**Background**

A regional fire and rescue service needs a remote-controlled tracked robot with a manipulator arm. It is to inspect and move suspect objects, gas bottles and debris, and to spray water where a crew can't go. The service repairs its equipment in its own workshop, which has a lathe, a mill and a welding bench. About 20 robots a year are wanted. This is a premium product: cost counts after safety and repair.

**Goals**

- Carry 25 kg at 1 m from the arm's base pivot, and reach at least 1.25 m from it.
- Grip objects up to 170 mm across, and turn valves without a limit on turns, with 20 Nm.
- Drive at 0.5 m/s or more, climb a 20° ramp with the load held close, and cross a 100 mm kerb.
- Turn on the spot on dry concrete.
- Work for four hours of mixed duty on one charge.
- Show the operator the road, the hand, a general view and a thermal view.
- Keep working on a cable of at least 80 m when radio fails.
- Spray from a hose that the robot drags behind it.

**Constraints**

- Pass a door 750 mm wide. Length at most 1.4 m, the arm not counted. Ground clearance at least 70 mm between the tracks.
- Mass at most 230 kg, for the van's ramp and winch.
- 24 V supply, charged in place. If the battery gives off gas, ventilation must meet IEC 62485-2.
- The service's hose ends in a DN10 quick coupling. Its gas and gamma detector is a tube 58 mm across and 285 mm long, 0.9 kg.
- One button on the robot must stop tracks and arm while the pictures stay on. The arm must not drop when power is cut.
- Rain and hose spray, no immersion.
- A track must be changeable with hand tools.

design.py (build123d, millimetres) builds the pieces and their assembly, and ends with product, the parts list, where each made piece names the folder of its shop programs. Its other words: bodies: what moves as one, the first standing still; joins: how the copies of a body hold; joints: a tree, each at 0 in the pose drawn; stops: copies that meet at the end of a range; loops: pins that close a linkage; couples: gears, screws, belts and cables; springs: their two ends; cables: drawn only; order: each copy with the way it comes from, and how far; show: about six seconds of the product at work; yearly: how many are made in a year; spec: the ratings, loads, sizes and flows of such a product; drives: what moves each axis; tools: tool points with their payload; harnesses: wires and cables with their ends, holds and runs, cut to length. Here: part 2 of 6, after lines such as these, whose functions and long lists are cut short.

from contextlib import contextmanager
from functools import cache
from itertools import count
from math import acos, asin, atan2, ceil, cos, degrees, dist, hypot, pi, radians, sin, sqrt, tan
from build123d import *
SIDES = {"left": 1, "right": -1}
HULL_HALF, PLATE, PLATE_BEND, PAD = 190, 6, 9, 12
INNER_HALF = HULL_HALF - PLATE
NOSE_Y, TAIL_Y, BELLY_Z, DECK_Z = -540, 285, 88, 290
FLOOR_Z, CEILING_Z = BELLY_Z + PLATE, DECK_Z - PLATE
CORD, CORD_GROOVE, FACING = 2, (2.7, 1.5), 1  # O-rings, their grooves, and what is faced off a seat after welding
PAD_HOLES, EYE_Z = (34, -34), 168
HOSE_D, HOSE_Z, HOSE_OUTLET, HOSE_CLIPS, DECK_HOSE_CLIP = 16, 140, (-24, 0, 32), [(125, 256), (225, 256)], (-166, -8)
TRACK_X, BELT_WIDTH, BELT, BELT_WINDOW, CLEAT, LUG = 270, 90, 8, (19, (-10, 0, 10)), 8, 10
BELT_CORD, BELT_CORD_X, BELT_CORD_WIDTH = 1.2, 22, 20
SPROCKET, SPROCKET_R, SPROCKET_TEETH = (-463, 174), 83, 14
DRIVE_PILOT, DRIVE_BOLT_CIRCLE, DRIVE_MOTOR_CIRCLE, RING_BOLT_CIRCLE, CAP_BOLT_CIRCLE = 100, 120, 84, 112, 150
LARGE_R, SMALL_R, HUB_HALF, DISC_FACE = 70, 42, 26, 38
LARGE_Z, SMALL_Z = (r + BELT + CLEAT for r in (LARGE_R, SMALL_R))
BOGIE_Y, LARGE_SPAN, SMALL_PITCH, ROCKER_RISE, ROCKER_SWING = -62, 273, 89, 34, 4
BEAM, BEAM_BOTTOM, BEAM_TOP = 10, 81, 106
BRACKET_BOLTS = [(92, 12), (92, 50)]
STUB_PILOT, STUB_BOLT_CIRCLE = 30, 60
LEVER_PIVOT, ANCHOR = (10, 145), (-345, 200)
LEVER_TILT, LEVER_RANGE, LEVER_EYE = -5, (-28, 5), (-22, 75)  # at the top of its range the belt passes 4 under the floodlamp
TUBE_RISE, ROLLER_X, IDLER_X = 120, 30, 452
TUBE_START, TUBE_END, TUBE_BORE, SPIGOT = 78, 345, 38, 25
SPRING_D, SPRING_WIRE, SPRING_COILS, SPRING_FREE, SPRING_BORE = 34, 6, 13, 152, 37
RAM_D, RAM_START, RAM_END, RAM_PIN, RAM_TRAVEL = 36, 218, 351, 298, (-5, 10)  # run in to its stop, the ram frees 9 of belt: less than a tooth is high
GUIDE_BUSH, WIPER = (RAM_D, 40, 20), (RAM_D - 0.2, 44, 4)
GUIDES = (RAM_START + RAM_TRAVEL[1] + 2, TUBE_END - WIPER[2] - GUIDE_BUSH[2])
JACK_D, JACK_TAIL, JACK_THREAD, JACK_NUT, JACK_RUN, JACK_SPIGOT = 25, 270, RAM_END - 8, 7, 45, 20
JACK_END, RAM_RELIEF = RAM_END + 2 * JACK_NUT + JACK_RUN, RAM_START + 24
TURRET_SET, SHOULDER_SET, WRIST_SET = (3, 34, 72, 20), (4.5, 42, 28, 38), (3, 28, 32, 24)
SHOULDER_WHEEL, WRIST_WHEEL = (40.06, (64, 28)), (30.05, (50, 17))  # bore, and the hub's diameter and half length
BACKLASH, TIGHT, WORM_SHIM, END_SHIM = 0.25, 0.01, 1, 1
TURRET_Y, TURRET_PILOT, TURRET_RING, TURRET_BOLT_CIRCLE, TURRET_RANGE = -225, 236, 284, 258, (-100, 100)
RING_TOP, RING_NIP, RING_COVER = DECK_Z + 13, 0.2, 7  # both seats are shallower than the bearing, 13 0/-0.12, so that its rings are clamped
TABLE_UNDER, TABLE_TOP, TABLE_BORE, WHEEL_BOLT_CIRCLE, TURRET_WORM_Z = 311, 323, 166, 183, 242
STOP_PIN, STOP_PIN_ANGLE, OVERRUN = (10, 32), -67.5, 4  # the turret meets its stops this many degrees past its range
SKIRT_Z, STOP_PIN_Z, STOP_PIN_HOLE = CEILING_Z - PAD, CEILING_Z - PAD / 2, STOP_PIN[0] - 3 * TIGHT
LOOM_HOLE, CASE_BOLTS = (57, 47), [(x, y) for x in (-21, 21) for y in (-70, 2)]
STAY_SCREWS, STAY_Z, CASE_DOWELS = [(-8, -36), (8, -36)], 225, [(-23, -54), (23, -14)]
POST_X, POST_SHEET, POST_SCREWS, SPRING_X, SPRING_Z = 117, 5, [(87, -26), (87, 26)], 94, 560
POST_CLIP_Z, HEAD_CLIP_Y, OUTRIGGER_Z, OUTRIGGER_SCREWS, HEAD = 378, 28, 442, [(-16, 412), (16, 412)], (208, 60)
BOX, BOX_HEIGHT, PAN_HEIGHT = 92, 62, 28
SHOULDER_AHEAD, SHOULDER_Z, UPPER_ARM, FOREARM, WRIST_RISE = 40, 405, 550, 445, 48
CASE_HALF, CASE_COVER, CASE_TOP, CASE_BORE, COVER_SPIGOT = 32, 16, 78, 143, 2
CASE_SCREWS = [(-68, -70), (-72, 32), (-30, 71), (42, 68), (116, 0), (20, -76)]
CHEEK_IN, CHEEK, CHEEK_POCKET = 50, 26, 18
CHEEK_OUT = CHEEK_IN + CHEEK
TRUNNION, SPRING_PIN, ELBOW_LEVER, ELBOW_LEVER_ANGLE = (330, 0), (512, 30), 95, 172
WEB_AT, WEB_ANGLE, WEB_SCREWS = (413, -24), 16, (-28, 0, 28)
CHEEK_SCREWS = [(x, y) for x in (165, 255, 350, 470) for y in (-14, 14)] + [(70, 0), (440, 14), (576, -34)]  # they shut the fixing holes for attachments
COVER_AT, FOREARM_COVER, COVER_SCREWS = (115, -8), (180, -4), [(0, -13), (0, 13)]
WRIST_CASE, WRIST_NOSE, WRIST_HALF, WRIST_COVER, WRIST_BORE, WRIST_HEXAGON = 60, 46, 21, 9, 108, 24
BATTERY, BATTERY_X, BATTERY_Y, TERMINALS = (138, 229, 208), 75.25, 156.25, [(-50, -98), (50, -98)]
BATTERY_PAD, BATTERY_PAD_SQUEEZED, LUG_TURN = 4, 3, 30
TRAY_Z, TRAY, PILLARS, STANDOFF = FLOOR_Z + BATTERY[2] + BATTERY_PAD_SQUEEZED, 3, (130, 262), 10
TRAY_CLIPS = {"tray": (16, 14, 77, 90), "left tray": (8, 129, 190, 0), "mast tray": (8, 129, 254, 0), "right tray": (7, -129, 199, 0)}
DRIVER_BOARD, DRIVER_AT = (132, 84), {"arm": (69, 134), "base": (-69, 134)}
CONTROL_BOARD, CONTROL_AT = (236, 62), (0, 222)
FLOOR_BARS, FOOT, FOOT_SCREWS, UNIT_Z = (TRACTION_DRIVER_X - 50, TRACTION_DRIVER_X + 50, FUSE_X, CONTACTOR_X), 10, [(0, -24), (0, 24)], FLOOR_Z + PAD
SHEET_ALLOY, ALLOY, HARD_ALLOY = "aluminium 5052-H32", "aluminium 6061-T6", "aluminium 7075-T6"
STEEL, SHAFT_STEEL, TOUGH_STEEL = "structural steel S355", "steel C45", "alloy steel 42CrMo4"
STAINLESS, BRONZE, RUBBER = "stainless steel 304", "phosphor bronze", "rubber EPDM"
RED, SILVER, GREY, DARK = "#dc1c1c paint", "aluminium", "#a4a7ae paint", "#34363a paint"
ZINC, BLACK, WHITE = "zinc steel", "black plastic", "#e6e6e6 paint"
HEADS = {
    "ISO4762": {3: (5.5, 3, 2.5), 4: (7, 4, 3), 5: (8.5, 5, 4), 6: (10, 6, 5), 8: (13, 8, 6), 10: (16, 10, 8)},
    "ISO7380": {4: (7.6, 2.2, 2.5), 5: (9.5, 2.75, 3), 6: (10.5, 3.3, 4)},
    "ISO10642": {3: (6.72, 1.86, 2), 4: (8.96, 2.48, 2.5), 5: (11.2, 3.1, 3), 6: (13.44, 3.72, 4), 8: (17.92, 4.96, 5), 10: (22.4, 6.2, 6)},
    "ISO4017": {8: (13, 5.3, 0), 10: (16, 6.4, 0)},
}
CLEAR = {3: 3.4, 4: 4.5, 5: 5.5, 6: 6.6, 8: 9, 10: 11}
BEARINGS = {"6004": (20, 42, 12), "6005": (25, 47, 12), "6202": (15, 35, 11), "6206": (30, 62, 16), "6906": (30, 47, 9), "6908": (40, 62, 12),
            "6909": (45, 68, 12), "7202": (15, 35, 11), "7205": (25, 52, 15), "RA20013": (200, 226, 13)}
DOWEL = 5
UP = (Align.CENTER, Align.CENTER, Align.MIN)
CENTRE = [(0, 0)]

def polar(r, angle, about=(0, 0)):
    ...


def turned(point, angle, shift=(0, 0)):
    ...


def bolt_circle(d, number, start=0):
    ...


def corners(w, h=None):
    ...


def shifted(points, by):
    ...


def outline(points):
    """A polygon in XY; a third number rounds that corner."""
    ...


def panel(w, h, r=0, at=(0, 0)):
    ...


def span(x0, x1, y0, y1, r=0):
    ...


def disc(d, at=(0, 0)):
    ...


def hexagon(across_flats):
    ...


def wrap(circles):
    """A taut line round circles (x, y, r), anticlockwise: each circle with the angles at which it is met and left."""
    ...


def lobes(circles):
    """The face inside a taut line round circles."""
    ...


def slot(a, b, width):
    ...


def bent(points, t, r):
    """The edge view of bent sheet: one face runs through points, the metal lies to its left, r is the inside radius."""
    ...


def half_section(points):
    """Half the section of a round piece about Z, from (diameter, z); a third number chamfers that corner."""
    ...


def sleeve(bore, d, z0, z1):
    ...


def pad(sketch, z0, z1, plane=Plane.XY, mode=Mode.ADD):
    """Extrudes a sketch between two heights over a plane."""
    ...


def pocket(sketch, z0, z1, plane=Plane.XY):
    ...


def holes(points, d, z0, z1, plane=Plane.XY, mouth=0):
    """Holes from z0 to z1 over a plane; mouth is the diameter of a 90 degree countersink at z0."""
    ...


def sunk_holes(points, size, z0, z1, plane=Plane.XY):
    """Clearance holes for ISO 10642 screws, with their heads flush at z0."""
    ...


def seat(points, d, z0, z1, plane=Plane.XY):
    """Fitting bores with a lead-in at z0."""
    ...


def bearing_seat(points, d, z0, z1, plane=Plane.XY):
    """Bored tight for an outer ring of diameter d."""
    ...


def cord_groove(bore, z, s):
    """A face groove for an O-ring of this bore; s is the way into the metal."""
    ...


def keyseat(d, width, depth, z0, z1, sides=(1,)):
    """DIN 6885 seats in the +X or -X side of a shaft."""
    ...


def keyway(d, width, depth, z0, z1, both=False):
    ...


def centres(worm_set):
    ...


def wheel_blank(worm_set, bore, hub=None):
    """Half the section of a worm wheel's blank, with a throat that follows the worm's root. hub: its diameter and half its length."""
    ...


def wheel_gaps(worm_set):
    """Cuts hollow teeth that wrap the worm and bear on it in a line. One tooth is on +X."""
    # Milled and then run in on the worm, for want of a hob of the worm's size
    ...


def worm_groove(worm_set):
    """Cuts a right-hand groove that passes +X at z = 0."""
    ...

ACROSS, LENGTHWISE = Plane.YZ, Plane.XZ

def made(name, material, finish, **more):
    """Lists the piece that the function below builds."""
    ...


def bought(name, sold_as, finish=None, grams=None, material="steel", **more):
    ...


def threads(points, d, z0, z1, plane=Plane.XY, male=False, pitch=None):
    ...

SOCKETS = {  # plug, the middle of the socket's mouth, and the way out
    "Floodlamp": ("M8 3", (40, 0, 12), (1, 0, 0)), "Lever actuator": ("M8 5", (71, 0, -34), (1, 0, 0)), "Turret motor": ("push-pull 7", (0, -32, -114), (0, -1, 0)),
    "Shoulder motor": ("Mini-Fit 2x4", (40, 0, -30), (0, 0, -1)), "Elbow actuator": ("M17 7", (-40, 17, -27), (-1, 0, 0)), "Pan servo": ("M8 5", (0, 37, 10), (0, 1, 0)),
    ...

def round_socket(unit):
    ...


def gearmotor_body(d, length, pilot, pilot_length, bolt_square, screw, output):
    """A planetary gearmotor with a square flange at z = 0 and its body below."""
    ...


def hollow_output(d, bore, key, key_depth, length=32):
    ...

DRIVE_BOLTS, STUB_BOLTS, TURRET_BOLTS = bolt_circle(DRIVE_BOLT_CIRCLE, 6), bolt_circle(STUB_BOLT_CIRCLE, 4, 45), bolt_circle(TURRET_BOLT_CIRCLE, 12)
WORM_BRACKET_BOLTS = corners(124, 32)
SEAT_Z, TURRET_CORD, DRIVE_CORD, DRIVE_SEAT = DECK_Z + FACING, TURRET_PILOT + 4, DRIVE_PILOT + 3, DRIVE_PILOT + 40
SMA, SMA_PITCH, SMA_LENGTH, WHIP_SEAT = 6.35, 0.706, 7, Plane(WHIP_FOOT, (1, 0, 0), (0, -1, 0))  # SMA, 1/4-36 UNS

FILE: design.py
@bought("Whip aerial", "whip aerial 433 MHz with SMA plug", BLACK, 30, threads=threads(CENTRE, SMA, 0, SMA_LENGTH + 2, pitch=SMA_PITCH))
def make_whip_aerial():
    with BuildPart() as aerial:
        revolve(half_section([(0, 0), (10, 0), (9, 70), (4, 80), (4, 175, 1), (0, 175)]), Axis.Z)
        holes(CENTRE, SMA, 0, SMA_LENGTH + 2)
    return aerial.part


COUPLING_BOLTS, COUPLING_FLANGE = [(x, 0) for x in PAD_HOLES], 10


# It faces aft between the tracks, in line with the hose that is dragged. The tracks slip at 1600 N, which puts 2200 N on a bolt if it acts sideways.
@bought("Hose coupling", "flanged stainless quick coupling DN10 with side outlet, for 2 x M10", "stainless steel", 480, STAINLESS)
def make_hose_coupling():
    x, _, z = HOSE_OUTLET
    with BuildPart() as coupling:
        pad(panel(96, 30, 8), 0, COUPLING_FLANGE)
        revolve(half_section([(0, COUPLING_FLANGE), (28, COUPLING_FLANGE), (28, 46), (32, 46, 1), (32, 70, 1), (0, 70)]), Axis.Z)
        pad(disc(HOSE_D + 3, (0, z)), x, 0, ACROSS)
        seat(CENTRE, 19, 70, 48)
        holes(CENTRE, 10, z - 6, 48)
        holes([(0, z)], 9, x, 0, ACROSS)
        holes(COUPLING_BOLTS, CLEAR[10], 0, COUPLING_FLANGE)
    return coupling.part


# ---------------------------------------------------------------- supply and boards
@bought("Battery", "sealed lead-acid battery 12 V 55 Ah", "dark grey plastic", 17000, "ABS", threads=threads(TERMINALS, 6, BATTERY[2] + 2, BATTERY[2] - 10))
def make_battery():
    with BuildPart() as battery:
        pad(panel(*BATTERY[:2], 6), 0, BATTERY[2])
        chamfer(battery.edges().group_by(Axis.Z)[0], 2)
        for at in TERMINALS:
            pad(disc(16, at), BATTERY[2], BATTERY[2] + 2)
        holes(TERMINALS, 6, BATTERY[2] + 2, BATTERY[2] - 10)
    return battery.part


POLES, POLE_Z = [(s * (BATTERY_X + x), BATTERY_Y + y) for s in SIDES.values() for x, y in TERMINALS], FLOOR_Z + BATTERY[2] + 2


@bought("Pole fuse", "bolt-down fuse 100 A 32 V, MEGA size, with M6 tags", BLACK, 12, "copper")
def make_pole_fuse():
    """It links the batteries from pole to pole, so that no lead of the pack is without a fuse."""
    with BuildPart() as fuse:
        pad(slot(*POLES[::2], 16), 0, 2)
        pad(panel(28, 19, 2, (0, POLES[0][1])), -1.5, 8)
        holes(POLES[::2], CLEAR[6], 0, 2)
    return fuse.part


@bought("Pole cap", "insulating cap for an M6 battery terminal", "black rubber", 4, RUBBER)
def make_pole_cap():
    """It is pushed onto the screw's head; the lug leaves along +X."""
    with BuildPart() as cap:
        revolve(half_section([(16.6, -2), (21, -2), (21, 11, 2), (0, 11), (0, 8.2), (9.8, 8.2), (9.8, 2.2), (16.6, 2.2)]), Axis.Z)
        pocket(span(0, 11, -8.3, 8.3), -2, 2.2)
        pocket(span(6.5, 11, -6, 6), 2, 9)
    return cap.part


@made("Battery stop", ALLOY, RED)
def make_battery_stop():
    with BuildPart() as bar:
        Box(6, 20, 160)
    return bar.part


@made("Tray pillar", ALLOY, SILVER)
def make_tray_pillar():
    length = TRAY_Z - FLOOR_Z
    with BuildPart() as pillar:
        Cylinder(6, length, align=UP)
        holes(CENTRE, 6, 0, 18)
        holes(CENTRE, 6, length, length - 18)
    return pillar.part


DRIVER_HOLES = corners(DRIVER_BOARD[0] - 9, DRIVER_BOARD[1] - 9)
CONTROL_HOLES = corners(CONTROL_BOARD[0] - 9, CONTROL_BOARD[1] - 9) + corners(76, CONTROL_BOARD[1] - 9)
BOARD_POSTS = [p for at in DRIVER_AT.values() for p in shifted(DRIVER_HOLES, at)] + shifted(CONTROL_HOLES, CONTROL_AT)


@made("Board tray", SHEET_ALLOY, SILVER)
def make_board_tray():
    """It carries the boards, and holds the batteries down; its edge keeps 20 from the poles, except at the tab for a cable clip."""
    with BuildPart() as tray:
        pad(outline([(-140, 87, 6), (7, 87, 3), (7, 71, 5), (20, 71, 5), (20, 87, 3), (140, 87, 6), (140, 272, 6), (-140, 272, 6)]), 0, TRAY)
        holes([c[1:3] for c in TRAY_CLIPS.values()], 4, 0, TRAY)
        holes([(0, y) for y in PILLARS], CLEAR[6], 0, TRAY)
        holes(BOARD_POSTS, 4.2, 0, TRAY)
    return tray.part


@made("Battery pad", RUBBER, "black rubber")
def make_battery_pad():
    with BuildPart() as strip:
        pad(panel(8, 100, 2), 0, BATTERY_PAD)
    return strip.part


@made("Driver board", "FR4", "green plastic")
def make_driver_board():
    with BuildPart() as board:
        pad(panel(*DRIVER_BOARD), 0, 1.6)
        holes(DRIVER_HOLES, 3.2, 0, 1.6)
    return board.part


@made("Control board", "FR4", "green plastic")
def make_control_board():
    with BuildPart() as board:
        pad(panel(*CONTROL_BOARD), 0, 1.6)
        holes(CONTROL_HOLES, 3.2, 0, 1.6)
    return board.part


def foot_holes(points, top):
    holes(points, CLEAR[5], 0, FOOT)
    holes(points, 9.5, FOOT, top)


@bought("Traction driver", "DC motor controller 24 V 2 x 60 A, CAN, with short-proof brake and encoder outputs", "black paint", 450, "aluminium")
def make_traction_driver():
    with BuildPart() as driver:
        pad(panel(120, 66, 3), 0, FOOT)
        pad(panel(116, 62, 3), FOOT, 32)
        foot_holes(corners(100, 48), 32)
    return driver.part


@bought("Fuse block", "fuse block 32 V with minus bar: 80, 60, 20, 20, 10 and 5 A, screw terminals", BLACK, 220, "PA6")
def make_fuse_block():
    with BuildPart() as block:
        pad(panel(60, 66, 3), 0, 32)
        pad(panel(54, 18, 3, (0, -5)), 32, 40)
        foot_holes(FOOT_SCREWS, 32)
    return block.part


@bought("Contactor", "sealed DC contactor 24 V 150 A, coil 4 W, screw terminals", BLACK, 430, "PA6")
def make_contactor():
    with BuildPart() as contactor:
        pad(panel(30, 66, 6), 0, FOOT)
        pad(panel(52, 37, 6), 0, 56)
        holes(FOOT_SCREWS, CLEAR[5], 0, FOOT)
    return contactor.part


# ---------------------------------------------------------------- traction drive; z = 0 is the hull's side
MOTOR_BOLTS, RING_BOLTS, CAP_SCREWS = bolt_circle(DRIVE_MOTOR_CIRCLE, 4, 45), bolt_circle(RING_BOLT_CIRCLE, 6, 30), bolt_circle(CAP_BOLT_CIRCLE, 6)
TRACTION = "DC motor 24 V 450 W with 45:1 planetary gearhead, spring brake and encoder, hollow output 22"


@bought("Traction motor", TRACTION, "black paint", 6200, threads=threads(MOTOR_BOLTS, 6, 0, -14))
def make_traction_motor():
    with BuildPart() as motor:
        revolve(half_section([(0, -178), (80, -178, 3), (80, -150), (92, -150), (92, -60), (96, -60), (96, 0, 1), (61.95, 0), (61.95, 4), (0, 4)]), Axis.Z)
        holes(CENTRE, 40.1, 4, -40.1)
        holes(MOTOR_BOLTS, 6, 0, -14)
    return motor.part


@bought("Traction output", TRACTION, "steel", 300)
def make_traction_output():
    with BuildPart() as output:
        hollow_output(40, 22, 6, 2.8, 40)
    return output.part


def drive_housing_section():  # with seats for two 6206 bearings
    bore = BEARINGS["6206"][1] - 2 * TIGHT
    return half_section([(bore, -6, 0.5), (DRIVE_PILOT, -6, 1), (DRIVE_PILOT, -FACING), (138, -FACING), (138, 10, 1), (72, 10), (72, 83, 1),
                         (bore, 83, 1), (bore, 56), (55, 56), (55, 24), (bore, 24)])


@made("Drive housing", ALLOY, SILVER)
def make_drive_housing():
    with BuildPart() as housing:
        revolve(drive_housing_section(), Axis.Z)
        cord_groove(DRIVE_CORD, -FACING, 1)
        holes(DRIVE_BOLTS, CLEAR[8], -FACING, 10)
        holes(MOTOR_BOLTS, CLEAR[6], -6, 10)
    return housing.part


@made("Drive shaft", TOUGH_STEEL, "steel")
def make_drive_shaft():
    with BuildPart() as shaft:
        revolve(half_section([(0, -42), (21.97, -42, 1), (21.97, 2), (36, 2), (36, 8), (30 + TIGHT, 8), (30 + TIGHT, 107.5, 1), (0, 107.5)]), Axis.Z)
        holes(CENTRE, 10, 107.5, 80)
        keyseat(22, 6, 3.5, -38, -10)
        keyseat(30, 8, 4, 84, 106)
    return shaft.part


@made("Drive spacer", SHAFT_STEEL, "steel")
def make_drive_spacer():
    with BuildPart() as spacer:
        revolve(sleeve(30.2, 37, 24, 56), Axis.Z)
    return spacer.part


DRUM_D = 2 * (SPROCKET_R - LUG - 2)


@made("Sprocket hub", HARD_ALLOY, SILVER)
def make_sprocket_hub():
    with BuildPart() as hub:
        revolve(half_section([(30.03, 72, 0.5), (40, 72, 1), (40, 85), (DRUM_D, 85), (DRUM_D, 110), (2 * SPROCKET_R, 110, 1), (2 * SPROCKET_R, 120),
                              (130, 120), (130, 108), (30.03, 108)]), Axis.Z)
        keyway(30, 8, 3.3, 72, 108)
        holes(RING_BOLTS, CLEAR[6], 85, 108)
        holes(CAP_SCREWS, 4, 110, 120)
    return hub.part


@made("Sprocket ring", STEEL, ZINC)
def make_sprocket_ring():
    tooth = [(SPROCKET_R - LUG - 0.35, -9.5, 2), (SPROCKET_R, -8, 10), (SPROCKET_R + 11, -4, 2)]
    tooth += [(x, -y, r) for x, y, r in tooth[::-1]]
    with BuildPart() as ring:
        pad(outline([(*turned(p[:2], 360 * k / SPROCKET_TEETH), p[2]) for k in range(SPROCKET_TEETH) for p in tooth]), 75, 85)
        holes(CENTRE, 88, 75, 85)
        holes(RING_BOLTS, CLEAR[6], 75, 85)
    return ring.part


@made("Sprocket drum", ALLOY, SILVER)
def make_sprocket_drum():
    with BuildPart() as drum:
        revolve(half_section([(130, 35, 1), (2 * SPROCKET_R, 35, 1), (2 * SPROCKET_R, 50, 1), (DRUM_D, 50), (DRUM_D, 75), (88, 75), (88, 62), (130, 62)]), Axis.Z)
        holes(RING_BOLTS, 6, 62, 75)
    return drum.part


@made("Sprocket cap", ALLOY, GREY)
def make_sprocket_cap():
    with BuildPart() as cap:
        revolve(half_section([(0, 120), (2 * SPROCKET_R - 1, 120), (2 * SPROCKET_R - 1, 126, 1.5), (138, 126), (100, 129), (50, 131), (12, 131), (10, 132), (0, 132)]), Axis.Z)
        sunk_holes(CAP_SCREWS, 4, 126, 120)
    return cap.part


@made("Shaft washer", STEEL, ZINC)
def make_shaft_washer():
    with BuildPart() as washer:
        revolve(sleeve(CLEAR[10], 46, 0, 4), Axis.Z)
    return washer.part


# ---------------------------------------------------------------- running gear; z = 0 is the middle of the track, but the hull's side for the stubs
STUB_END = TRACK_X - HULL_HALF - HUB_HALF


def stub(steps):
    revolve(half_section([(0, -5), (STUB_PILOT, -5, 1), (STUB_PILOT, 0), (78, 0), (78, 10, 1), *steps]), Axis.Z)
    holes(STUB_BOLTS, CLEAR[8], 0, 10)


@made("Beam stub", HARD_ALLOY, DARK)
def make_beam_stub():
    with BuildPart() as part:
        stub([(38, 10), (38, STUB_END, 1), (0, STUB_END)])
        holes(CENTRE, 10, STUB_END, STUB_END - 26)
    return part.part


@made("Lever stub", SHAFT_STEEL, ZINC)
def make_lever_stub():
    end = STUB_END + 2 * HUB_HALF + 0.2
    with BuildPart() as part:
        stub([(40, 10), (40, STUB_END - 0.2, 1), (24.95, STUB_END - 0.2), (24.95, end, 1), (0, end)])
        holes(CENTRE, 10, end, end - 25)
    return part.part


@made("Anchor stub", HARD_ALLOY, SILVER)
def make_anchor_stub():
    mid = TRACK_X - HULL_HALF
    with BuildPart() as part:
        stub([(38, 10), (38, 50), (26, mid - 7.2), (15.95, mid - 7.2), (15.95, mid + 7.2, 0.5), (0, mid + 7.2)])
        holes(CENTRE, 6, mid + 7.2, mid - 11)
    return part.part


@made("Stub cap", ALLOY, SILVER)
def make_stub_cap():
    with BuildPart() as cap:
        revolve(half_section([(11, 0), (46, 0, 0.5), (46, 18, 2), (18, 18), (18, 8), (11, 8)]), Axis.Z)
    return cap.part


ROCKERS = [(BOGIE_Y + s * SMALL_PITCH, SMALL_Z + ROCKER_RISE) for s in (-1, 1)]
BEAM_BOLTS = [(BOGIE_Y + s * (LARGE_SPAN - x), LARGE_Z + z) for s in (-1, 1) for x, z in BRACKET_BOLTS]


@made("Side beam", TOUGH_STEEL, ZINC)
def make_side_beam():  # from plate that is sold tempered to 30 HRC, and ground to suit the forks
    front, rear, (y, z) = BOGIE_Y - LARGE_SPAN + 74, BOGIE_Y + LARGE_SPAN - 74, LEVER_PIVOT
    with BuildPart() as beam:
        pad(outline([(front, BEAM_BOTTOM, 3), (rear, BEAM_BOTTOM, 3), (rear, 152, 3), (y + 24, 152, 5), (y + 16, z + 22, 12), (y - 22, z + 22, 20),
                     (y - 28, BEAM_TOP, 12), (front + 56, BEAM_TOP, 12), (front + 38, 152, 5), (front, 152, 3)]), -BEAM / 2, BEAM / 2)
        holes([LEVER_PIVOT], 25, -BEAM / 2, BEAM / 2)
        holes(ROCKERS, 10.05, -BEAM / 2, BEAM / 2)
        holes(BEAM_BOLTS, 10.2, -BEAM / 2, BEAM / 2)
    return beam.part


def wheel_hub(points, bearing):
    """Two bearing seats with a shoulder between them."""
    _, d, width = BEARINGS[bearing]
    holes(points, d - 5, -HUB_HALF, HUB_HALF)
    for s in (-1, 1):
        bearing_seat(points, d, s * HUB_HALF, s * (HUB_HALF - width))


@made("Wheel bracket", ALLOY, SILVER)
def make_wheel_bracket():
    with BuildPart() as bracket:
        pad(outline([(-28, -28, 27), (104, -28, 8), (112, 20, 20), (112, 66, 8), (58, 66, 8), (36, 28, 20), (-28, 28, 27)]), -HUB_HALF, HUB_HALF)
        wheel_hub(CENTRE, "6004")
        pocket(span(73, 113, -30, 70), -BEAM / 2 - 0.1, BEAM / 2 + 0.1)
        holes(BRACKET_BOLTS, 10.2, -HUB_HALF, HUB_HALF)
    return bracket.part


@made("Rocker", ALLOY, SILVER)
def make_rocker():
    axles = [(s * SMALL_PITCH / 2, -ROCKER_RISE) for s in (-1, 1)]
    with BuildPart() as rocker:
        pad(lobes([(*axles[0], 23), (*axles[1], 23), (0, 0, 12)]), -HUB_HALF, HUB_HALF)
        wheel_hub(axles, "6202")
        pocket(span(-70, 70, -15, 15), -BEAM / 2 - 0.25, BEAM / 2 + 0.25)
        holes(CENTRE, 10, -HUB_HALF, HUB_HALF)
    return rocker.part


@made("Track lever", ALLOY, SILVER)
def make_track_lever():
    with BuildPart() as lever:
        pad(outline([(-24, -24, 22), (24, -24, 22), (28, 60, 40), (56, TUBE_RISE - 25, 12), (TUBE_START, TUBE_RISE - 25), (TUBE_START, TUBE_RISE + 25),
                     (14, TUBE_RISE + 25, 22), (-40, 82, 16), (-24, 30, 40)]), -HUB_HALF, HUB_HALF)
        pad(disc(TUBE_BORE - 0.04, (TUBE_RISE, 0)), TUBE_START, TUBE_START + SPIGOT, Plane.YZ)
        wheel_hub([(ROLLER_X, TUBE_RISE)], "6202")
        holes(CENTRE, 30, -HUB_HALF, HUB_HALF)
        holes([LEVER_EYE], 12, -HUB_HALF, HUB_HALF)
        holes([(TUBE_START + SPIGOT / 2, TUBE_RISE)], 8, -HUB_HALF, HUB_HALF)
        pocket(span(-45, 45, -25, 29), -7.2, 7.2)  # fork over the beam
        pocket(span(-45, -5, 29, 140), -7.2, 7.2)  # fork over the actuator's eye
    return lever.part


@made("Tension tube", ALLOY, GREY)
def make_tension_tube():
    mouth, bore = TUBE_END - WIPER[2], GUIDE_BUSH[1]
    with BuildPart() as tube:
        revolve(half_section([(TUBE_BORE, TUBE_START, 0.5), (52, TUBE_START, 1), (52, 165), (48, 167), (48, TUBE_END, 0.5), (WIPER[1], TUBE_END, 0.5), (WIPER[1], mouth),
                              (bore, mouth, 0.5), (bore, GUIDES[0]), (SPRING_BORE, GUIDES[0]), (SPRING_BORE, TUBE_START + SPIGOT + 1.5), (TUBE_BORE, TUBE_START + SPIGOT + 1)]), Axis.Z)
        holes([(0, TUBE_START + SPIGOT / 2), (0, RAM_PIN)], 8, -30, 30, Plane.YZ)
    return tube.part


# 46 N/mm and 1700 N as fitted. Less the bushes' friction that leaves 1430 N, and 1190 N with the lever right down, against 1050 N from the rated pull.
@made("Tension spring", "spring steel", "blackened steel")
def make_tension_spring():
    with BuildPart() as spring:
        revolve(sleeve(SPRING_D - 2 * SPRING_WIRE, SPRING_D, 0, RAM_START - TUBE_START - SPIGOT), Axis.Z)
    return spring.part


def pin_slot(inward, outward):
    """Lets its piece go so far in and out past the stop pin, which keeps it from turning."""
    pocket(span(-4.2, 4.2, RAM_PIN - outward - 4, RAM_PIN - inward + 4, 4.1), -20, 20, Plane.YZ)


@made("Tension ram", STAINLESS, "stainless steel")
def make_tension_ram():
    d = RAM_D - 0.06
    with BuildPart() as ram:
        revolve(half_section([(JACK_D + 1, RAM_START), (d, RAM_START, 1), (d, RAM_END, 0.5), (JACK_D, RAM_END, 0.5), (JACK_D, RAM_RELIEF), (JACK_D + 1, RAM_RELIEF - 1)]), Axis.Z)
        pin_slot(*RAM_TRAVEL)
    return ram.part


# Its nuts bear on the ram. Run back to the head, they draw the idler in by 35 and free 63 of belt, 75 with the lever right down:
# the sprocket's teeth ask for 28, the lugs all round for 63. The spring stays caged behind the stop pin.
@made("Tension screw", TOUGH_STEEL, ZINC, threads=threads(CENTRE, JACK_D, JACK_THREAD, JACK_END, male=True))
def make_tension_screw():  # M25 x 1.5
    shank, spigot, tip = JACK_D - 0.06, JACK_SPIGOT - 0.03, JACK_END + JACK_SPIGOT - 1
    with BuildPart() as screw:
        revolve(half_section([(0, JACK_TAIL), (shank, JACK_TAIL, 1), (shank, JACK_END, 0.8), (spigot, JACK_END), (spigot, tip, 1), (0, tip)]), Axis.Z)
        pin_slot(RAM_TRAVEL[1] - JACK_RUN, RAM_TRAVEL[1] + 6)
        holes([(0, JACK_END + JACK_SPIGOT / 2)], 6, -20, 20, Plane.YZ)
    return screw.part


@bought("Tension nut", "slotted nut KM5, M25 x 1.5, DIN 981", ZINC, 25, threads=threads(CENTRE, JACK_D, 0, JACK_NUT))
def make_tension_nut():
    with BuildPart() as nut:
        revolve(half_section([(JACK_D, 0), (38, 0), (38, JACK_NUT - 1.7), (32, JACK_NUT), (JACK_D, JACK_NUT)]), Axis.Z)
        with PolarLocations(19, 4, 45):
            Box(4, 5, JACK_NUT, align=UP, mode=Mode.SUBTRACT)
    return nut.part


@bought("Thread guard", f"rubber hose {JACK_D} x {RAM_D}, cut to {JACK_RUN} and slit", "#8b8e94 rubber", 28, RUBBER)
def make_thread_guard():
    with BuildPart() as guard:
        revolve(sleeve(JACK_D - 0.4, RAM_D, JACK_END - JACK_RUN, JACK_END), Axis.Z)
        pocket(span(-0.5, 0.5, -RAM_D, 0), JACK_END - JACK_RUN, JACK_END)
    return guard.part


@made("Idler head", ALLOY, DARK)
def make_idler_head():
    neck = JACK_END - IDLER_X
    with BuildPart() as head:
        pad(outline([(neck, -21, 2), (28, -31, 25), (28, 31, 25), (neck, 21, 2)]), -HUB_HALF, HUB_HALF)
        wheel_hub(CENTRE, "6004")
        seat(CENTRE, JACK_SPIGOT, neck, neck + JACK_SPIGOT, Plane.YZ)
        holes([(neck + JACK_SPIGOT / 2, 0)], 6, -HUB_HALF, HUB_HALF)
    return head.part


def axle(d):
    end = [(d + TIGHT, HUB_HALF, 0.3), (11.97, HUB_HALF), (11.97, DISC_FACE - 3, 0.3), (7.8, DISC_FACE - 3), (7.8, DISC_FACE), (10, DISC_FACE + 1.1),
           (10, DISC_FACE + 11, 1), (0, DISC_FACE + 11)]
    revolve(half_section([(p[0], -p[1], *p[2:]) for p in end[::-1]] + end), Axis.Z)


@made("Large axle", SHAFT_STEEL, ZINC)
def make_large_axle():
    with BuildPart() as part:
        axle(BEARINGS["6004"][0])
    return part.part


@made("Small axle", SHAFT_STEEL, ZINC)
def make_small_axle():
    with BuildPart() as part:
        axle(BEARINGS["6202"][0])
    return part.part


def wheel_disc(r, hub, window_circle, window):
    rim = BELT_WIDTH / 2
    revolve(half_section([(12, HUB_HALF, 0.3), (hub, HUB_HALF), (hub + 6, 31), (2 * r, 31, 1), (2 * r, rim, 1), (2 * r - 11, rim),
                          (2 * r - 18, DISC_FACE), (12, DISC_FACE)]), Axis.Z)
    holes(bolt_circle(window_circle, 5, 90), window, HUB_HALF, DISC_FACE)


@made("Large wheel", ALLOY, SILVER)
def make_large_wheel():
    with BuildPart() as wheel:
        wheel_disc(LARGE_R, 26, 78, 30)
    return wheel.part


@made("Small wheel", ALLOY, SILVER)
def make_small_wheel():
    with BuildPart() as wheel:
        wheel_disc(SMALL_R, 20, 46, 14)
    return wheel.part


LEVER_ACTUATOR = "in-line screw actuator 24 V 60 W 4 kN, stroke 45, self-locking, with potentiometer and end switches"
EYE_AT = turned(LEVER_EYE, LEVER_TILT, LEVER_PIVOT)


@bought("Lever actuator", LEVER_ACTUATOR, GREY, 1900, "aluminium")
def make_lever_actuator():
    """Its eye is at the origin, and the rod leaves along +X."""
    with BuildPart() as body:
        revolve(outline([(30, 0), (30, 22, 3), (82, 22), (82, 27), (88, 27), (88, 25), (274, 25, 4), (274, 11.05), (200, 11.05), (200, 0)]), Axis.X)
        pad(slot((0, 0), (30, 0), 24), -7, 7)
        pad(span(44, 64, -8, 8, 3), -41, -18)
        round_socket("Lever actuator")
        holes(CENTRE, 12.05, -7, 7)
    return body.part


@bought("Lever rod", LEVER_ACTUATOR, "chrome", 350)
def make_lever_rod():
    with BuildPart() as rod:
        pad(disc(22), -132, -15, Plane.YZ)
        pad(lobes([(0, 0, 14), (-18, 0, 8)]), -7, 7)
        holes(CENTRE, 16, -7, 7)
    return rod.part


IDLER, ROLLER = (turned((x, TUBE_RISE), LEVER_TILT, LEVER_PIVOT) for x in (IDLER_X, ROLLER_X))
BELT_WHEELS = [(*SPROCKET, SPROCKET_R), (BOGIE_Y - LARGE_SPAN, LARGE_Z, LARGE_R), (BOGIE_Y + LARGE_SPAN, LARGE_Z, LARGE_R), (*IDLER, LARGE_R), (*ROLLER, SMALL_R)]
WRAP_MIDDLE = sum(wrap(BELT_WHEELS)[0][1:]) / 2


def belt_line(offset):
    return [(y, z, r + offset) for y, z, r in BELT_WHEELS]


def belt_stations(phase):
    """A place for each pitch on the belt's middle line, with X outward. Phase 0 has one in the middle of the sprocket's wrap."""
    arcs, legs = wrap(belt_line(BELT / 2)), []
    for (c, meet, leave), (after, _, _) in zip(arcs, arcs[1:] + arcs[:1]):
        legs.append((c, meet, radians(leave - meet) * c[2], dist(polar(c[2], leave, c), polar(after[2], leave, after))))
    length = sum(arc + straight for _, _, arc, straight in legs)
    pitches = round(length * SPROCKET_TEETH / (2 * pi * (SPROCKET_R + BELT / 2)))
    places = []
    for k in range(pitches):
        run = (legs[0][2] / 2 + (k + phase) * length / pitches) % length
        for c, meet, arc, straight in legs:
            if run <= arc + straight:
                angle = meet + degrees(min(run, arc) / c[2])
                places.append(Pos(*polar(c[2], angle, c)) * Rot(0, 0, angle) * Pos(0, max(run - arc, 0)))
                break
            run -= arc + straight
    return places


def belt_blank():
    cleat = outline([(0, -8), (BELT / 2 + CLEAT, -5), (BELT / 2 + CLEAT, 5), (0, 8)])
    lug = outline([(0, 8.5), (-BELT / 2 - LUG, 4), (-BELT / 2 - LUG, -4), (0, -8.5)])
    with BuildPart() as belt:
        pad(lobes(belt_line(BELT)), -BELT_WIDTH / 2, BELT_WIDTH / 2)
        pocket(lobes(belt_line(0)), -BELT_WIDTH / 2, BELT_WIDTH / 2)
        extrude([place * cleat for place in belt_stations(0.5)], BELT_WIDTH / 2, both=True)
        extrude([place * lug for place in belt_stations(0.5)], 28, both=True)
    return belt.part


@bought("Belt cord", "brass-plated steel cord 7x7, 1.2 mm, 1.7 kN, wound to a band of 12 turns", "steel", 165, flexible=True)
def make_belt_cord():  # one band on each side of the windows, buried in rubber all round
    with BuildPart() as band:
        pad(lobes(belt_line((BELT + BELT_CORD) / 2)) - lobes(belt_line((BELT - BELT_CORD) / 2)), 0, BELT_CORD_WIDTH)
    return band.part


@bought("Cord bed", f"half-cured NBR strip {BELT_CORD_WIDTH + 2} x 3.5, spliced to a ring", "#8f7a4e rubber", 220, "rubber NBR")
def make_cord_bed():  # the belt's inner ply: the cord is wound on it, and the cure makes it one with the belt
    with BuildPart() as ply:
        pad(lobes(belt_line((BELT - BELT_CORD) / 2)) - lobes(belt_line(0)), -1, BELT_CORD_WIDTH + 1)
    return ply.part


CORD_BANDS = [Pos(0, 0, BELT_CORD_X), Pos(0, 0, -BELT_CORD_X - BELT_CORD_WIDTH)]


@made("Track belt", "rubber NBR", "#8f7a4e rubber")
def make_track_belt():
    with BuildPart() as belt:
        add(belt_blank())
        add([place * (make_cord_bed() + make_belt_cord()) for place in CORD_BANDS], mode=Mode.SUBTRACT)
        d, across = BELT_WINDOW  # three strokes of a round punch
        window = Plane.YZ.offset(-BELT / 2 - 1.5) * (Sketch() + [disc(d, (0, z)) for z in across])
        extrude([place * window.face() for place in belt_stations(0)], BELT + 3, mode=Mode.SUBTRACT)
    return belt.part


# ---------------------------------------------------------------- turret; heights are over the floor
TURRET_MOTOR = "DC motor 24 V 90 W with 20:1 gearhead, spring brake and multi-turn absolute encoder, hollow output 12"
SHOULDER_MOTOR = "DC servo motor 24 V 200 W with 80:1 gearhead, spring brake and multi-turn absolute encoder, hollow output 16"
WHEEL_BOLTS = bolt_circle(WHEEL_BOLT_CIRCLE, 8)
SHOULDER_WORM_Y = centres(SHOULDER_SET) - SHOULDER_AHEAD
STOP_PIN_AXIS = Plane((0, 0, STOP_PIN_Z), (0, 0, 1), (*polar(1, STOP_PIN_ANGLE), 0))


def worm_blank(worm_set, neck, bore, shoulders, ends, tail, tail_end, stock=0.0):
    """A worm shaft about its mesh at z = 0; the motor's tail points down."""
    d, half, journal, edge = worm_set[1] + 2 * worm_set[0], 6 * worm_set[0], bore + TIGHT + stock, 0.5 + stock / 2
    return half_section([(0, tail_end), (tail - 0.03, tail_end, 0.5), (tail - 0.03, ends[0]), (journal, ends[0], edge), (journal, shoulders[0]), (neck, shoulders[0]),
                         (neck, -half), (d, -half), (d, half), (neck, half), (neck, shoulders[1]), (journal, shoulders[1]), (journal, ends[1], edge), (0, ends[1])])


TURRET_WORM = (23, 20, (-56, 56), (-68, 68), 12, -99)
SHOULDER_WORM = (29.5, 25, (-67, 60), (-82, 75), 16, -122)
WRIST_WORM = (20, 15, (14 - WRIST_CASE, WRIST_NOSE - 14), (3 - WRIST_CASE, WRIST_NOSE - 3), 12, -88)


def worm_cap(side, bore, bolt_square, screw, thick):
    """A square cap whose spigot bears through a shim pack on a bearing's outer ring."""
    pad(panel(side, side, 3), 0, thick)
    revolve(sleeve(bore - 6, bore - 0.1, END_SHIM - 3, 0), Axis.Z)
    holes(corners(bolt_square), CLEAR[screw], 0, thick)

@made("Turret worm", TOUGH_STEEL, "steel")
def make_turret_worm():
    with BuildPart() as worm:
        revolve(worm_blank(TURRET_SET, *TURRET_WORM), Axis.Z)
        keyseat(12, 4, 2.5, -96, -76)
        worm_groove(TURRET_SET)
    return worm.part


@made("Worm bracket", ALLOY, SILVER)
def make_worm_bracket():
    """The worm runs along Z, and the hull's side lies toward -X."""
    wall = centres(TURRET_SET) - INNER_HALF + WORM_SHIM
    with BuildPart() as bracket:
        pad(outline([(wall, -71), (26, -71), (26, -54), (wall + 14, -54, 12), (wall + 14, 54, 12), (26, 54), (26, 71), (wall, 71)]), -26, 26, Plane.XZ)
        for s in (-1, 1):
            bearing_seat(CENTRE, 42, s * 71, s * 54)
            holes(corners(42), 4, s * 71, s * 54)
        holes([(y, z) for z, y in WORM_BRACKET_BOLTS], 8, wall, wall + 20, Plane.YZ)
    return bracket.part


@made("Worm shim", STAINLESS, "stainless steel")
def make_worm_shim():  # chosen from 0.5 to 1.5 thick, to set the mesh on the welded hull
    with BuildPart() as shim:
        pad(panel(142, 52, 3), 0, WORM_SHIM)
        holes(WORM_BRACKET_BOLTS, CLEAR[8], 0, WORM_SHIM)
    return shim.part


@made("Turret worm cap", ALLOY, SILVER)
def make_turret_worm_cap():
    with BuildPart() as cap:
        worm_cap(52, 42, 42, 4, 6)
    return cap.part


@bought("Turret motor", TURRET_MOTOR, "black paint", 1600)
def make_turret_motor():
    with BuildPart() as motor:
        gearmotor_body(52, 160, 42, 3, 42, 4, 24)
        round_socket("Turret motor")
    return motor.part


@bought("Turret output", TURRET_MOTOR, "steel", 80)
def make_turret_output():
    with BuildPart() as output:
        hollow_output(24, 12, 4, 1.8)
    return output.part


def turret_housing_section():  # with the seat for an RA20013 crossed roller bearing
    return half_section([(218, SKIRT_Z), (TURRET_PILOT - 0.2, SKIRT_Z, 1), (TURRET_PILOT - 0.2, SEAT_Z), (TURRET_RING, SEAT_Z), (TURRET_RING, RING_TOP - RING_NIP),
                         (226, RING_TOP - RING_NIP, 0.5), (226, DECK_Z), (218, DECK_Z)])


@made("Turret housing", ALLOY, RED)
def make_turret_housing():
    with BuildPart() as ring:
        revolve(turret_housing_section(), Axis.Z)
        cord_groove(TURRET_CORD, SEAT_Z, 1)
        cord_groove(TURRET_CORD, RING_TOP - RING_NIP, -1)
        holes(TURRET_BOLTS, CLEAR[8], SEAT_Z, RING_TOP)
        for s, limit in zip((-1, 1), TURRET_RANGE):  # the skirt is cut away where the stop pin runs, and its two ends are the stops
            run = panel(TURRET_RING, TURRET_RING, at=(0, s * (STOP_PIN[0] - TURRET_RING) / 2))
            pocket(Rot(0, 0, STOP_PIN_ANGLE + limit + s * OVERRUN) * run, SKIRT_Z, CEILING_Z)
    return ring.part


@made("Turret cover ring", ALLOY, RED)
def make_turret_cover_ring():
    with BuildPart() as ring:
        revolve(sleeve(219, TURRET_RING, 0, RING_COVER), Axis.Z)
        holes(TURRET_BOLTS, CLEAR[8], 0, RING_COVER)
    return ring.part


@made("Turntable", ALLOY, RED)
def make_turntable():
    spigot, foot = BEARINGS["RA20013"][0] + 3 * TIGHT, DECK_Z + RING_NIP  # the wheel carrier clamps the ring on it
    with BuildPart() as table:
        revolve(half_section([(0, TABLE_UNDER), (TABLE_BORE, TABLE_UNDER), (TABLE_BORE, foot), (spigot, foot, 0.5), (spigot, RING_TOP), (208, RING_TOP),
                              (208, TABLE_UNDER), (236, TABLE_UNDER), (236, TABLE_TOP, 1), (0, TABLE_TOP)]), Axis.Z)
        holes(WHEEL_BOLTS, 6, DECK_Z, DECK_Z + 18)
        holes([(0, SHOULDER_WORM_Y)], 44, TABLE_UNDER, TABLE_TOP)
        holes(shifted(corners(51), (0, SHOULDER_WORM_Y)) + STAY_SCREWS, 5, TABLE_UNDER, TABLE_TOP)
        holes(CASE_BOLTS, CLEAR[8], TABLE_UNDER, TABLE_TOP)
        seat(CASE_DOWELS, DOWEL - TIGHT, TABLE_TOP, TABLE_UNDER)
        for s in SIDES.values():
            holes([(s * LOOM_HOLE[0], LOOM_HOLE[1])], 16, TABLE_UNDER, TABLE_TOP)
            holes([(s * x, y) for x, y in POST_SCREWS], 8, TABLE_TOP, TABLE_TOP - 20)
    return table.part


@made("Wheel carrier", ALLOY, SILVER)
def make_wheel_carrier():
    d, low = 207, TURRET_WORM_Z + TURRET_SET[3] / 2
    with BuildPart() as ring:
        revolve(sleeve(TABLE_BORE, d, low, DECK_Z), Axis.Z)
        holes(WHEEL_BOLTS, CLEAR[6], low, DECK_Z)
        holes(CENTRE, STOP_PIN_HOLE, TABLE_BORE / 2 - 1, d / 2, STOP_PIN_AXIS)
    return ring.part


@made("Turret wheel", BRONZE, "bronze")
def make_turret_wheel():
    half = TURRET_SET[3] / 2
    with BuildPart() as wheel:
        revolve(wheel_blank(TURRET_SET, TABLE_BORE), Axis.Z)
        holes(WHEEL_BOLTS, CLEAR[6], -half, half)
        wheel_gaps(TURRET_SET)
    return wheel.part


@made("Loom stay", SHEET_ALLOY, SILVER)
def make_loom_stay():  # holds the arm's loom on the turret's axis
    with BuildPart() as stay:
        pad(bent([(-9, STAY_Z - 10), (-9, TABLE_UNDER), (-46, TABLE_UNDER)], 4, 5), -20, 20, ACROSS)
        holes(STAY_SCREWS, CLEAR[5], TABLE_UNDER - 4, TABLE_UNDER)
        holes([(13, STAY_Z)], 4, 9, 13, LENGTHWISE)
    return stay.part


@made("Spring post", STEEL, RED)
def make_spring_post():
    with BuildPart() as post:
        pad(bent([(68, TABLE_TOP), (POST_X, TABLE_TOP), (POST_X, SPRING_Z + 16)], POST_SHEET, 10), -38, 38, LENGTHWISE)
        for s in (-1, 1):
            pocket(outline([(s * 38, OUTRIGGER_Z), (s * 38, SPRING_Z + 16), (s * 14, SPRING_Z + 16)]), POST_X - POST_SHEET, POST_X, ACROSS)
        holes(POST_SCREWS, CLEAR[8], TABLE_TOP, TABLE_TOP + POST_SHEET)
        holes([(0, SPRING_Z)], 8.2, POST_X - POST_SHEET, POST_X, ACROSS)
        holes(OUTRIGGER_SCREWS, 6, POST_X - POST_SHEET, POST_X, ACROSS)
        holes([(y, POST_CLIP_Z) for y in (-HEAD_CLIP_Y, 0, HEAD_CLIP_Y)], 4, POST_X - POST_SHEET, POST_X, ACROSS)
    return post.part


def outrigger(s):
    """The shelf of a camera head; s is 1 on the left and -1 on the right."""
    x, y = HEAD[0], s * HEAD[1]
    plan = [(POST_X, -28), (135, -28, 10), (x + 34, HEAD[1] - 26, 20), (x + 34, HEAD[1] + 34, 26), (x - 26, HEAD[1] + 34, 20), (135, 28, 10), (POST_X, 28)]
    pad(bent([(x + 40, OUTRIGGER_Z), (POST_X, OUTRIGGER_Z), (POST_X, 398)], 4, 8), -100, 100, LENGTHWISE)
    pad(outline([(p[0], s * p[1], *p[2:]) for p in plan]), 390, OUTRIGGER_Z, mode=Mode.INTERSECT)
    holes(OUTRIGGER_SCREWS, CLEAR[6], POST_X, POST_X + 4, ACROSS)
    holes(shifted(PAN_SCREWS, (x, y)), CLEAR[4], OUTRIGGER_Z - 4, OUTRIGGER_Z)


PAN_SCREWS, PAN_UNIT = [(-17, 0), (17, 0)], "pan servo 12 V 2 Nm with five-way slip ring, serial control, IP66"


@made("Left outrigger", STEEL, RED)
def make_left_outrigger():
    with BuildPart() as part:
        outrigger(1)
    return part.part


@made("Right outrigger", STEEL, RED)
def make_right_outrigger():
    with BuildPart() as part:
        outrigger(-1)
    return part.part


@bought("Pan servo", PAN_UNIT, SILVER, 180, "aluminium", threads=threads(PAN_SCREWS, 4, 0, 8))
def make_pan_servo():
    with BuildPart() as servo:
        revolve(half_section([(0, 0), (60, 0, 1), (60, PAN_HEIGHT - 3, 2), (46.1, PAN_HEIGHT - 3), (46.1, 15), (0, 15)]), Axis.Z)
        with PolarLocations(30, 6):
            Cylinder(3, PAN_HEIGHT - 6, align=UP)  # ribs over the case's screws
        holes(PAN_SCREWS, 4, 0, 8)
        round_socket("Pan servo")
    return servo.part


@bought("Pan output", PAN_UNIT, SILVER, 50, "aluminium", threads=threads(PAN_SCREWS, 4, PAN_HEIGHT, PAN_HEIGHT - 9))
def make_pan_output():
    with BuildPart() as output:
        revolve(sleeve(0, 46, 15.05, PAN_HEIGHT), Axis.Z)
        holes(PAN_SCREWS, 4, PAN_HEIGHT, PAN_HEIGHT - 9)
    return output.part


@made("Head floor", STEEL, RED)
def make_head_floor():
    with BuildPart() as floor:
        pad(panel(BOX, BOX, 5), -3, 0)
        holes(PAN_SCREWS, CLEAR[4], -3, 0)
        holes(corners(BOX - 12), 4, -3, 0)
        holes(CENTRE, 16, -3, 0)
    return floor.part


POST_BOLTS, CAMERA_BOLTS, BOX_GROMMET = (20, 48), (112, 136), (-11, 20)


@made("Head box", ALLOY, RED)
def make_head_box():
    """The camera's post is on its -X side."""
    with BuildPart() as box:
        pad(panel(BOX, BOX, 5), 0, BOX_HEIGHT)
        pocket(span(8 - BOX / 2, BOX / 2 - 3, 3 - BOX / 2, BOX / 2 - 3, 22), 0, BOX_HEIGHT - 3)
        holes(corners(BOX - 12), 5.2, 0, BOX_HEIGHT)
        holes([(0, z) for z in POST_BOLTS], 5, -BOX / 2, 8 - BOX / 2, ACROSS)
        holes([BOX_GROMMET], 9, BOX / 2, BOX / 2 - 3, LENGTHWISE)
    return box.part


@bought("Cable boot", "bend-relief grommet 9 mm for a wall of 3", "#e6e6e6 rubber", 4, RUBBER)
def make_cable_boot():
    with BuildPart() as boot:
        revolve(half_section([(4, -3), (9, -3), (9, 0), (22, 0), (22, 5, 1), (17, 5), (15, 12, 1), (9, 12), (4, 2)]), Axis.Z)
    return boot.part


@made("Camera post", ALLOY, RED)
def make_camera_post():
    with BuildPart() as post:
        pad(panel(10, 30), 8, 150)
        holes([(0, z) for z in POST_BOLTS + CAMERA_BOLTS], CLEAR[5], -5, 5, ACROSS)
    return post.part


CAMERA_FIXING, CAMERA_TILT = [(0, -12), (0, 12)], {"Survey": (-75, 75), "Thermal": (-22, 35)}
SURVEY = "zoom camera on a tilt servo, 12 V 7 W, with illuminator, serial control, IP66"
THERMAL = "thermal camera on a tilt servo, 12 V 7 W, with sunshade, serial control, IP66"


def tilt_hub(unit, length):
    """The fixed part of a tilt drive, which reaches along X from the post."""
    s = length / abs(length)
    pad(disc(40), 0, length - 0.05 * s, ACROSS)
    pad(disc(16), 0, length + 14 * s, ACROSS)
    holes(CAMERA_FIXING, 5, 0, 10 * s, ACROSS)
    round_socket(unit)


@bought("Survey hub", SURVEY, SILVER, 120, "aluminium", threads=threads(CAMERA_FIXING, 5, 0, 10, ACROSS))
def make_survey_hub():
    with BuildPart() as hub:
        tilt_hub("Survey hub", 22)
    return hub.part


@bought("Survey camera", SURVEY, SILVER, 480, "aluminium")
def make_survey_camera():
    with BuildPart() as camera:
        pad(span(22, 82, -26, 22, 6), -52, 36, LENGTHWISE)
        pad(disc(42, (52, -2)), 36, 54, LENGTHWISE)
        holes([(52, -2)], 34, 54, 44, LENGTHWISE)
        pad(disc(28, (62, 34)), -26, 30, LENGTHWISE)
        holes([(62, 34)], 22, 30, 26, LENGTHWISE)
        for y in (-44, 27):
            pocket(span(20, 84, -28, 19) - span(23, 81, -25, 21, 5), y, y + 1, LENGTHWISE)  # the end plates' seams
        for at in shifted(corners(56, 26), (8, -2)):
            pad(disc(5.5, at), 82, 84, ACROSS)  # the side cover's screws
        holes(CENTRE, 16.1, 22, 36.1, ACROSS)
    return camera.part


@bought("Thermal hub", THERMAL, WHITE, 100, "aluminium", threads=threads(CAMERA_FIXING, 5, 0, -10, ACROSS))
def make_thermal_hub():
    with BuildPart() as hub:
        tilt_hub("Thermal hub", -14)
    return hub.part


@bought("Thermal camera", THERMAL, WHITE, 720, "aluminium")
def make_thermal_camera():
    with BuildPart() as camera:
        pad(span(-82, -14, -34, 28, 8), -65, 55, LENGTHWISE)
        pad(bent([(-82, 8), (-82, 28), (-22, 28)], 2, 8), -65, 85, LENGTHWISE)
        pad(bent([(-30, 28), (-16, 28), (-16, 8)], 2, 6), 55, 85, LENGTHWISE)
        pocket(span(-70, -26, -24, 18, 8), 50, 55, LENGTHWISE)
        pad(disc(26, (-48, 41)), -25, 30, LENGTHWISE)
        holes(CENTRE, 16.1, -14, -28.1, ACROSS)
    return camera.part


# ---------------------------------------------------------------- shoulder gear; the origin is on the shoulder's axis, X points aft
CASE_FOOT = TABLE_TOP - SHOULDER_Z
CASE_LINE = [(-80, CASE_FOOT), (122, CASE_FOOT), (122, CASE_TOP), (-42, CASE_TOP, 5), (-80, 40, 5)]


@made("Shoulder case", ALLOY, SILVER)
def make_shoulder_case():
    worm = [(centres(SHOULDER_SET), 0)]
    with BuildPart() as case:
        pad(outline(CASE_LINE), -CASE_HALF, CASE_HALF)
        pocket(disc(CASE_BORE), -CASE_HALF, CASE_HALF)  # packed with grease for life
        pocket(span(20, 111, -52, 46, 12), -CASE_HALF, CASE_HALF)
        holes(CASE_SCREWS, 5, CASE_HALF, CASE_HALF - 14)
        holes(CASE_SCREWS, 5, -CASE_HALF, 14 - CASE_HALF)
        bearing_seat(worm, 52, -CASE_TOP, -30, Plane.XZ)
        bearing_seat(worm, 52, -CASE_FOOT, 36, Plane.XZ)
        holes(shifted(corners(51), worm[0]), 6, -CASE_TOP, 18 - CASE_TOP, Plane.XZ)
        holes([(y + SHOULDER_AHEAD, x) for x, y in CASE_BOLTS], 8, -CASE_FOOT, -CASE_FOOT - 34, Plane.XZ)
        seat([(y + SHOULDER_AHEAD, x) for x, y in CASE_DOWELS], DOWEL + 0.03, -CASE_FOOT, -CASE_FOOT - 34, Plane.XZ)
    return case.part


def shoulder_cover(s):
    pad(outline(CASE_LINE), 0, s * CASE_COVER)
    pad(disc(CASE_BORE - 0.06), 0, -s * COVER_SPIGOT)
    bearing_seat(CENTRE, 62, -s * COVER_SPIGOT, s * 12)  # 6908 bearing
    holes(CENTRE, 55, 0, s * CASE_COVER)
    sunk_holes(CASE_SCREWS, 5, s * CASE_COVER, 0)


@made("Left shoulder cover", ALLOY, SILVER)
def make_left_shoulder_cover():
    with BuildPart() as cover:
        shoulder_cover(1)
    return cover.part


@made("Right shoulder cover", ALLOY, SILVER)
def make_right_shoulder_cover():
    with BuildPart() as cover:
        shoulder_cover(-1)
    return cover.part


@made("Shoulder guard", SHEET_ALLOY, RED)
def make_shoulder_guard():
    half = CASE_HALF + CASE_COVER
    with BuildPart() as guard:
        pad(bent([(-80, 24), (-80, 40), (-42, CASE_TOP), (48, CASE_TOP)], 2, 5), -half, half)
    return guard.part


@made("Shoulder worm", TOUGH_STEEL, "steel")
def make_shoulder_worm():
    with BuildPart() as worm:
        revolve(worm_blank(SHOULDER_SET, *SHOULDER_WORM), Axis.Z)
        keyseat(16, 5, 3, -120, -95)
        worm_groove(SHOULDER_SET)
    return worm.part


@made("Shoulder worm cap", ALLOY, RED)
def make_shoulder_worm_cap():
    with BuildPart() as cap:
        worm_cap(64, 52, 51, 6, 8)
    return cap.part


@made("Shoulder wheel", BRONZE, "bronze")
def make_shoulder_wheel():
    with BuildPart() as wheel:
        revolve(wheel_blank(SHOULDER_SET, *SHOULDER_WHEEL), Axis.Z)
        keyway(40, 12, 3.3, -CASE_HALF, CASE_HALF, both=True)
        wheel_gaps(SHOULDER_SET)
    return wheel.part


def hexagon_shaft(d, round_half, half, flats):
    revolve(half_section([(0, -half), (d, -half, 0.5), (d, half, 0.5), (0, half)]), Axis.Z)
    for s in (-1, 1):
        pocket(disc(d + 2) - hexagon(flats - 0.04), s * round_half, s * half)


@made("Shoulder shaft", TOUGH_STEEL, "steel")
def make_shoulder_shaft():
    with BuildPart() as shaft:
        hexagon_shaft(40 + TIGHT, CHEEK_IN, CHEEK_OUT - 6.3, 32)
        keyseat(40, 12, 5, -25, 25, (1, -1))
        tapped_ends(CHEEK_OUT - 6.3, 8, 20)
    return shaft.part


@bought("Shoulder motor", SHOULDER_MOTOR, "black paint", 2900)
def make_shoulder_motor():
    with BuildPart() as motor:
        gearmotor_body(62, 190, 44, 3, 51, 5, 30)
        pad(span(26, 47, -11, 11, 2), -30, -10)
        pocket(panel(10, 18.4, 0.5, SOCKETS["Shoulder motor"][1][:2]), -30, -21)  # Mini-Fit Jr. socket
    return motor.part


@bought("Shoulder output", SHOULDER_MOTOR, "steel", 120)
def make_shoulder_output():
    with BuildPart() as output:
        hollow_output(30, 16, 5, 2.3)
    return output.part


# ---------------------------------------------------------------- upper arm
CHEEK_PLUG, CHEEK_CLIPS, ELBOW_CLIP = (238, 28), [(320, 25), (400, 25)], (490, 22)


def cheek(s):
    """z = 0 is the inner face; s is 1 for the right cheek and -1 for the left."""
    end, elbow = UPPER_ARM + 48, [(UPPER_ARM, 0)]
    pad(outline([(-52, -52, 50), (end - 20, -47, 6), (end, -25, 6), (end, 20, 6), (end - 26, 47, 6), (-52, 52, 50)]), 0, s * CHEEK)
    pocket(outline([(140, -40, 9), (290, -40, 9), (290, 19, 9), (465, 19, 9), (465, 42, 9), (140, 42, 9)]), 0, s * CHEEK_POCKET)
    pocket(slot((105, COVER_AT[1]), (150, COVER_AT[1]), 13), 0, s * CHEEK_POCKET)
    pocket(slot((105, COVER_AT[1]), (135, COVER_AT[1]), 13), 0, s * CHEEK)  # the loom's way in
    pocket(hexagon(32), 0, s * CHEEK)
    seat(elbow, 25, 0, s * CHEEK)
    holes(CENTRE + elbow, 46, s * CHEEK, s * (CHEEK - 6))
    seat([TRUNNION], 20, 0, s * 15)
    holes([polar(x, WEB_ANGLE, WEB_AT) for x in WEB_SCREWS], CLEAR[5], 0, s * CHEEK)
    holes([polar(x, WEB_ANGLE, WEB_AT) for x in WEB_SCREWS], 10, s * CHEEK, s * (CHEEK - 5))
    holes([SPRING_PIN], 8, s * CHEEK, s * 6)
    holes(shifted(COVER_SCREWS, COVER_AT), 4, s * CHEEK, s * (CHEEK - 12))
    holes(CHEEK_SCREWS, 4, s * CHEEK, s * (CHEEK - 12), mouth=HEADS["ISO10642"][4][0])
    holes(CHEEK_CLIPS, 4, s * CHEEK_POCKET, s * CHEEK)
    holes([ELBOW_CLIP], 4, 0, s * 12)


@made("Left cheek", ALLOY, RED)
def make_left_cheek():
    with BuildPart() as part:
        cheek(-1)
    return part.part


@made("Right cheek", ALLOY, RED)
def make_right_cheek():
    with BuildPart() as part:
        cheek(1)
    return part.part


@made("Pivot cap", ALLOY, RED)
def make_pivot_cap():
    with BuildPart() as cap:
        revolve(half_section([(0, 0), (45, 0, 0.5), (45, 7, 1), (0, 7)]), Axis.Z)
        sunk_holes(CENTRE, 8, 7, 0)
    return cap.part


@made("Cross web", ALLOY, RED)
def make_cross_web():
    with BuildPart() as web:
        Box(80, 10, 2 * CHEEK_IN)
        for s in (-1, 1):
            holes([(x, 0) for x in WEB_SCREWS], 5, s * CHEEK_IN, s * (CHEEK_IN - 14))
    return web.part


@made("Loom cover", ALLOY, RED)
def make_loom_cover():
    with BuildPart() as cover:
        pad(panel(60, 36, 4), 0, 18)
        pocket(span(-18, 27, -5, 5, 4.5), 0, 13)
        pocket(span(-40, -10, -3.8, 3.8), 0, 7.6)  # grips the loom
        sunk_holes(COVER_SCREWS, 4, 18, 0)
    return cover.part


BALANCER = "traction gas spring 22 x 10, stroke 200, 400 N"


@bought("Balancer", BALANCER, "black paint", 420)
def make_balancer():
    with BuildPart() as tube:
        revolve(outline([(14, 0), (14, 11, 3), (315, 11, 3), (315, 5.05), (25, 5.05), (25, 0)]), Axis.X)
        pad(lobes([(0, 0, 10), (14, 0, 6)]), -5, 5)
        holes(CENTRE, 12, -5, 5)
    return tube.part


@bought("Balancer rod", BALANCER, "blackened steel", 190)
def make_balancer_rod():
    with BuildPart() as rod:
        pad(disc(10), -300, -12, Plane.YZ)
        pad(lobes([(0, 0, 10), (-14, 0, 6)]), -5, 5)
        holes(CENTRE, 12, -5, 5)
    return rod.part


@made("Balancer sleeve", STAINLESS, "stainless steel")
def make_balancer_sleeve():
    """The pivot of a balancer's eye."""
    stand_off = SPRING_X - CHEEK_OUT - 5.1
    with BuildPart() as part:
        revolve(half_section([(8.2, 0), (20, 0, 0.5), (20, stand_off, 0.5), (11.95, stand_off), (11.95, stand_off + 10.2, 0.3), (8.2, stand_off + 10.2)]), Axis.Z)
    return part.part


ELBOW_ACTUATOR = "ball screw actuator 24 V 150 W 14 kN, 8 mm/s, stroke 180, on trunnions, with brake, potentiometer and end switches"


@bought("Elbow actuator", ELBOW_ACTUATOR, "#77787c paint", 2850, "aluminium")
def make_elbow_actuator():
    """Its trunnions are on Z, and the rod leaves along +X."""
    with BuildPart() as body:
        pad(span(-30, 26, -38, 28, 6), -38, 38)
        pad(disc(26), 0.2 - CHEEK_IN, CHEEK_IN - 0.2)
        pad(disc(15.95), -CHEEK_IN - 14, CHEEK_IN + 14)
        pad(disc(34), -168, 55, Plane.YZ)
        pad(disc(44, (-16, 22)), -135, -30, Plane.YZ)  # motor
        holes(CENTRE, 22.1, 55, -165, Plane.YZ)
        round_socket("Elbow actuator")
    return body.part
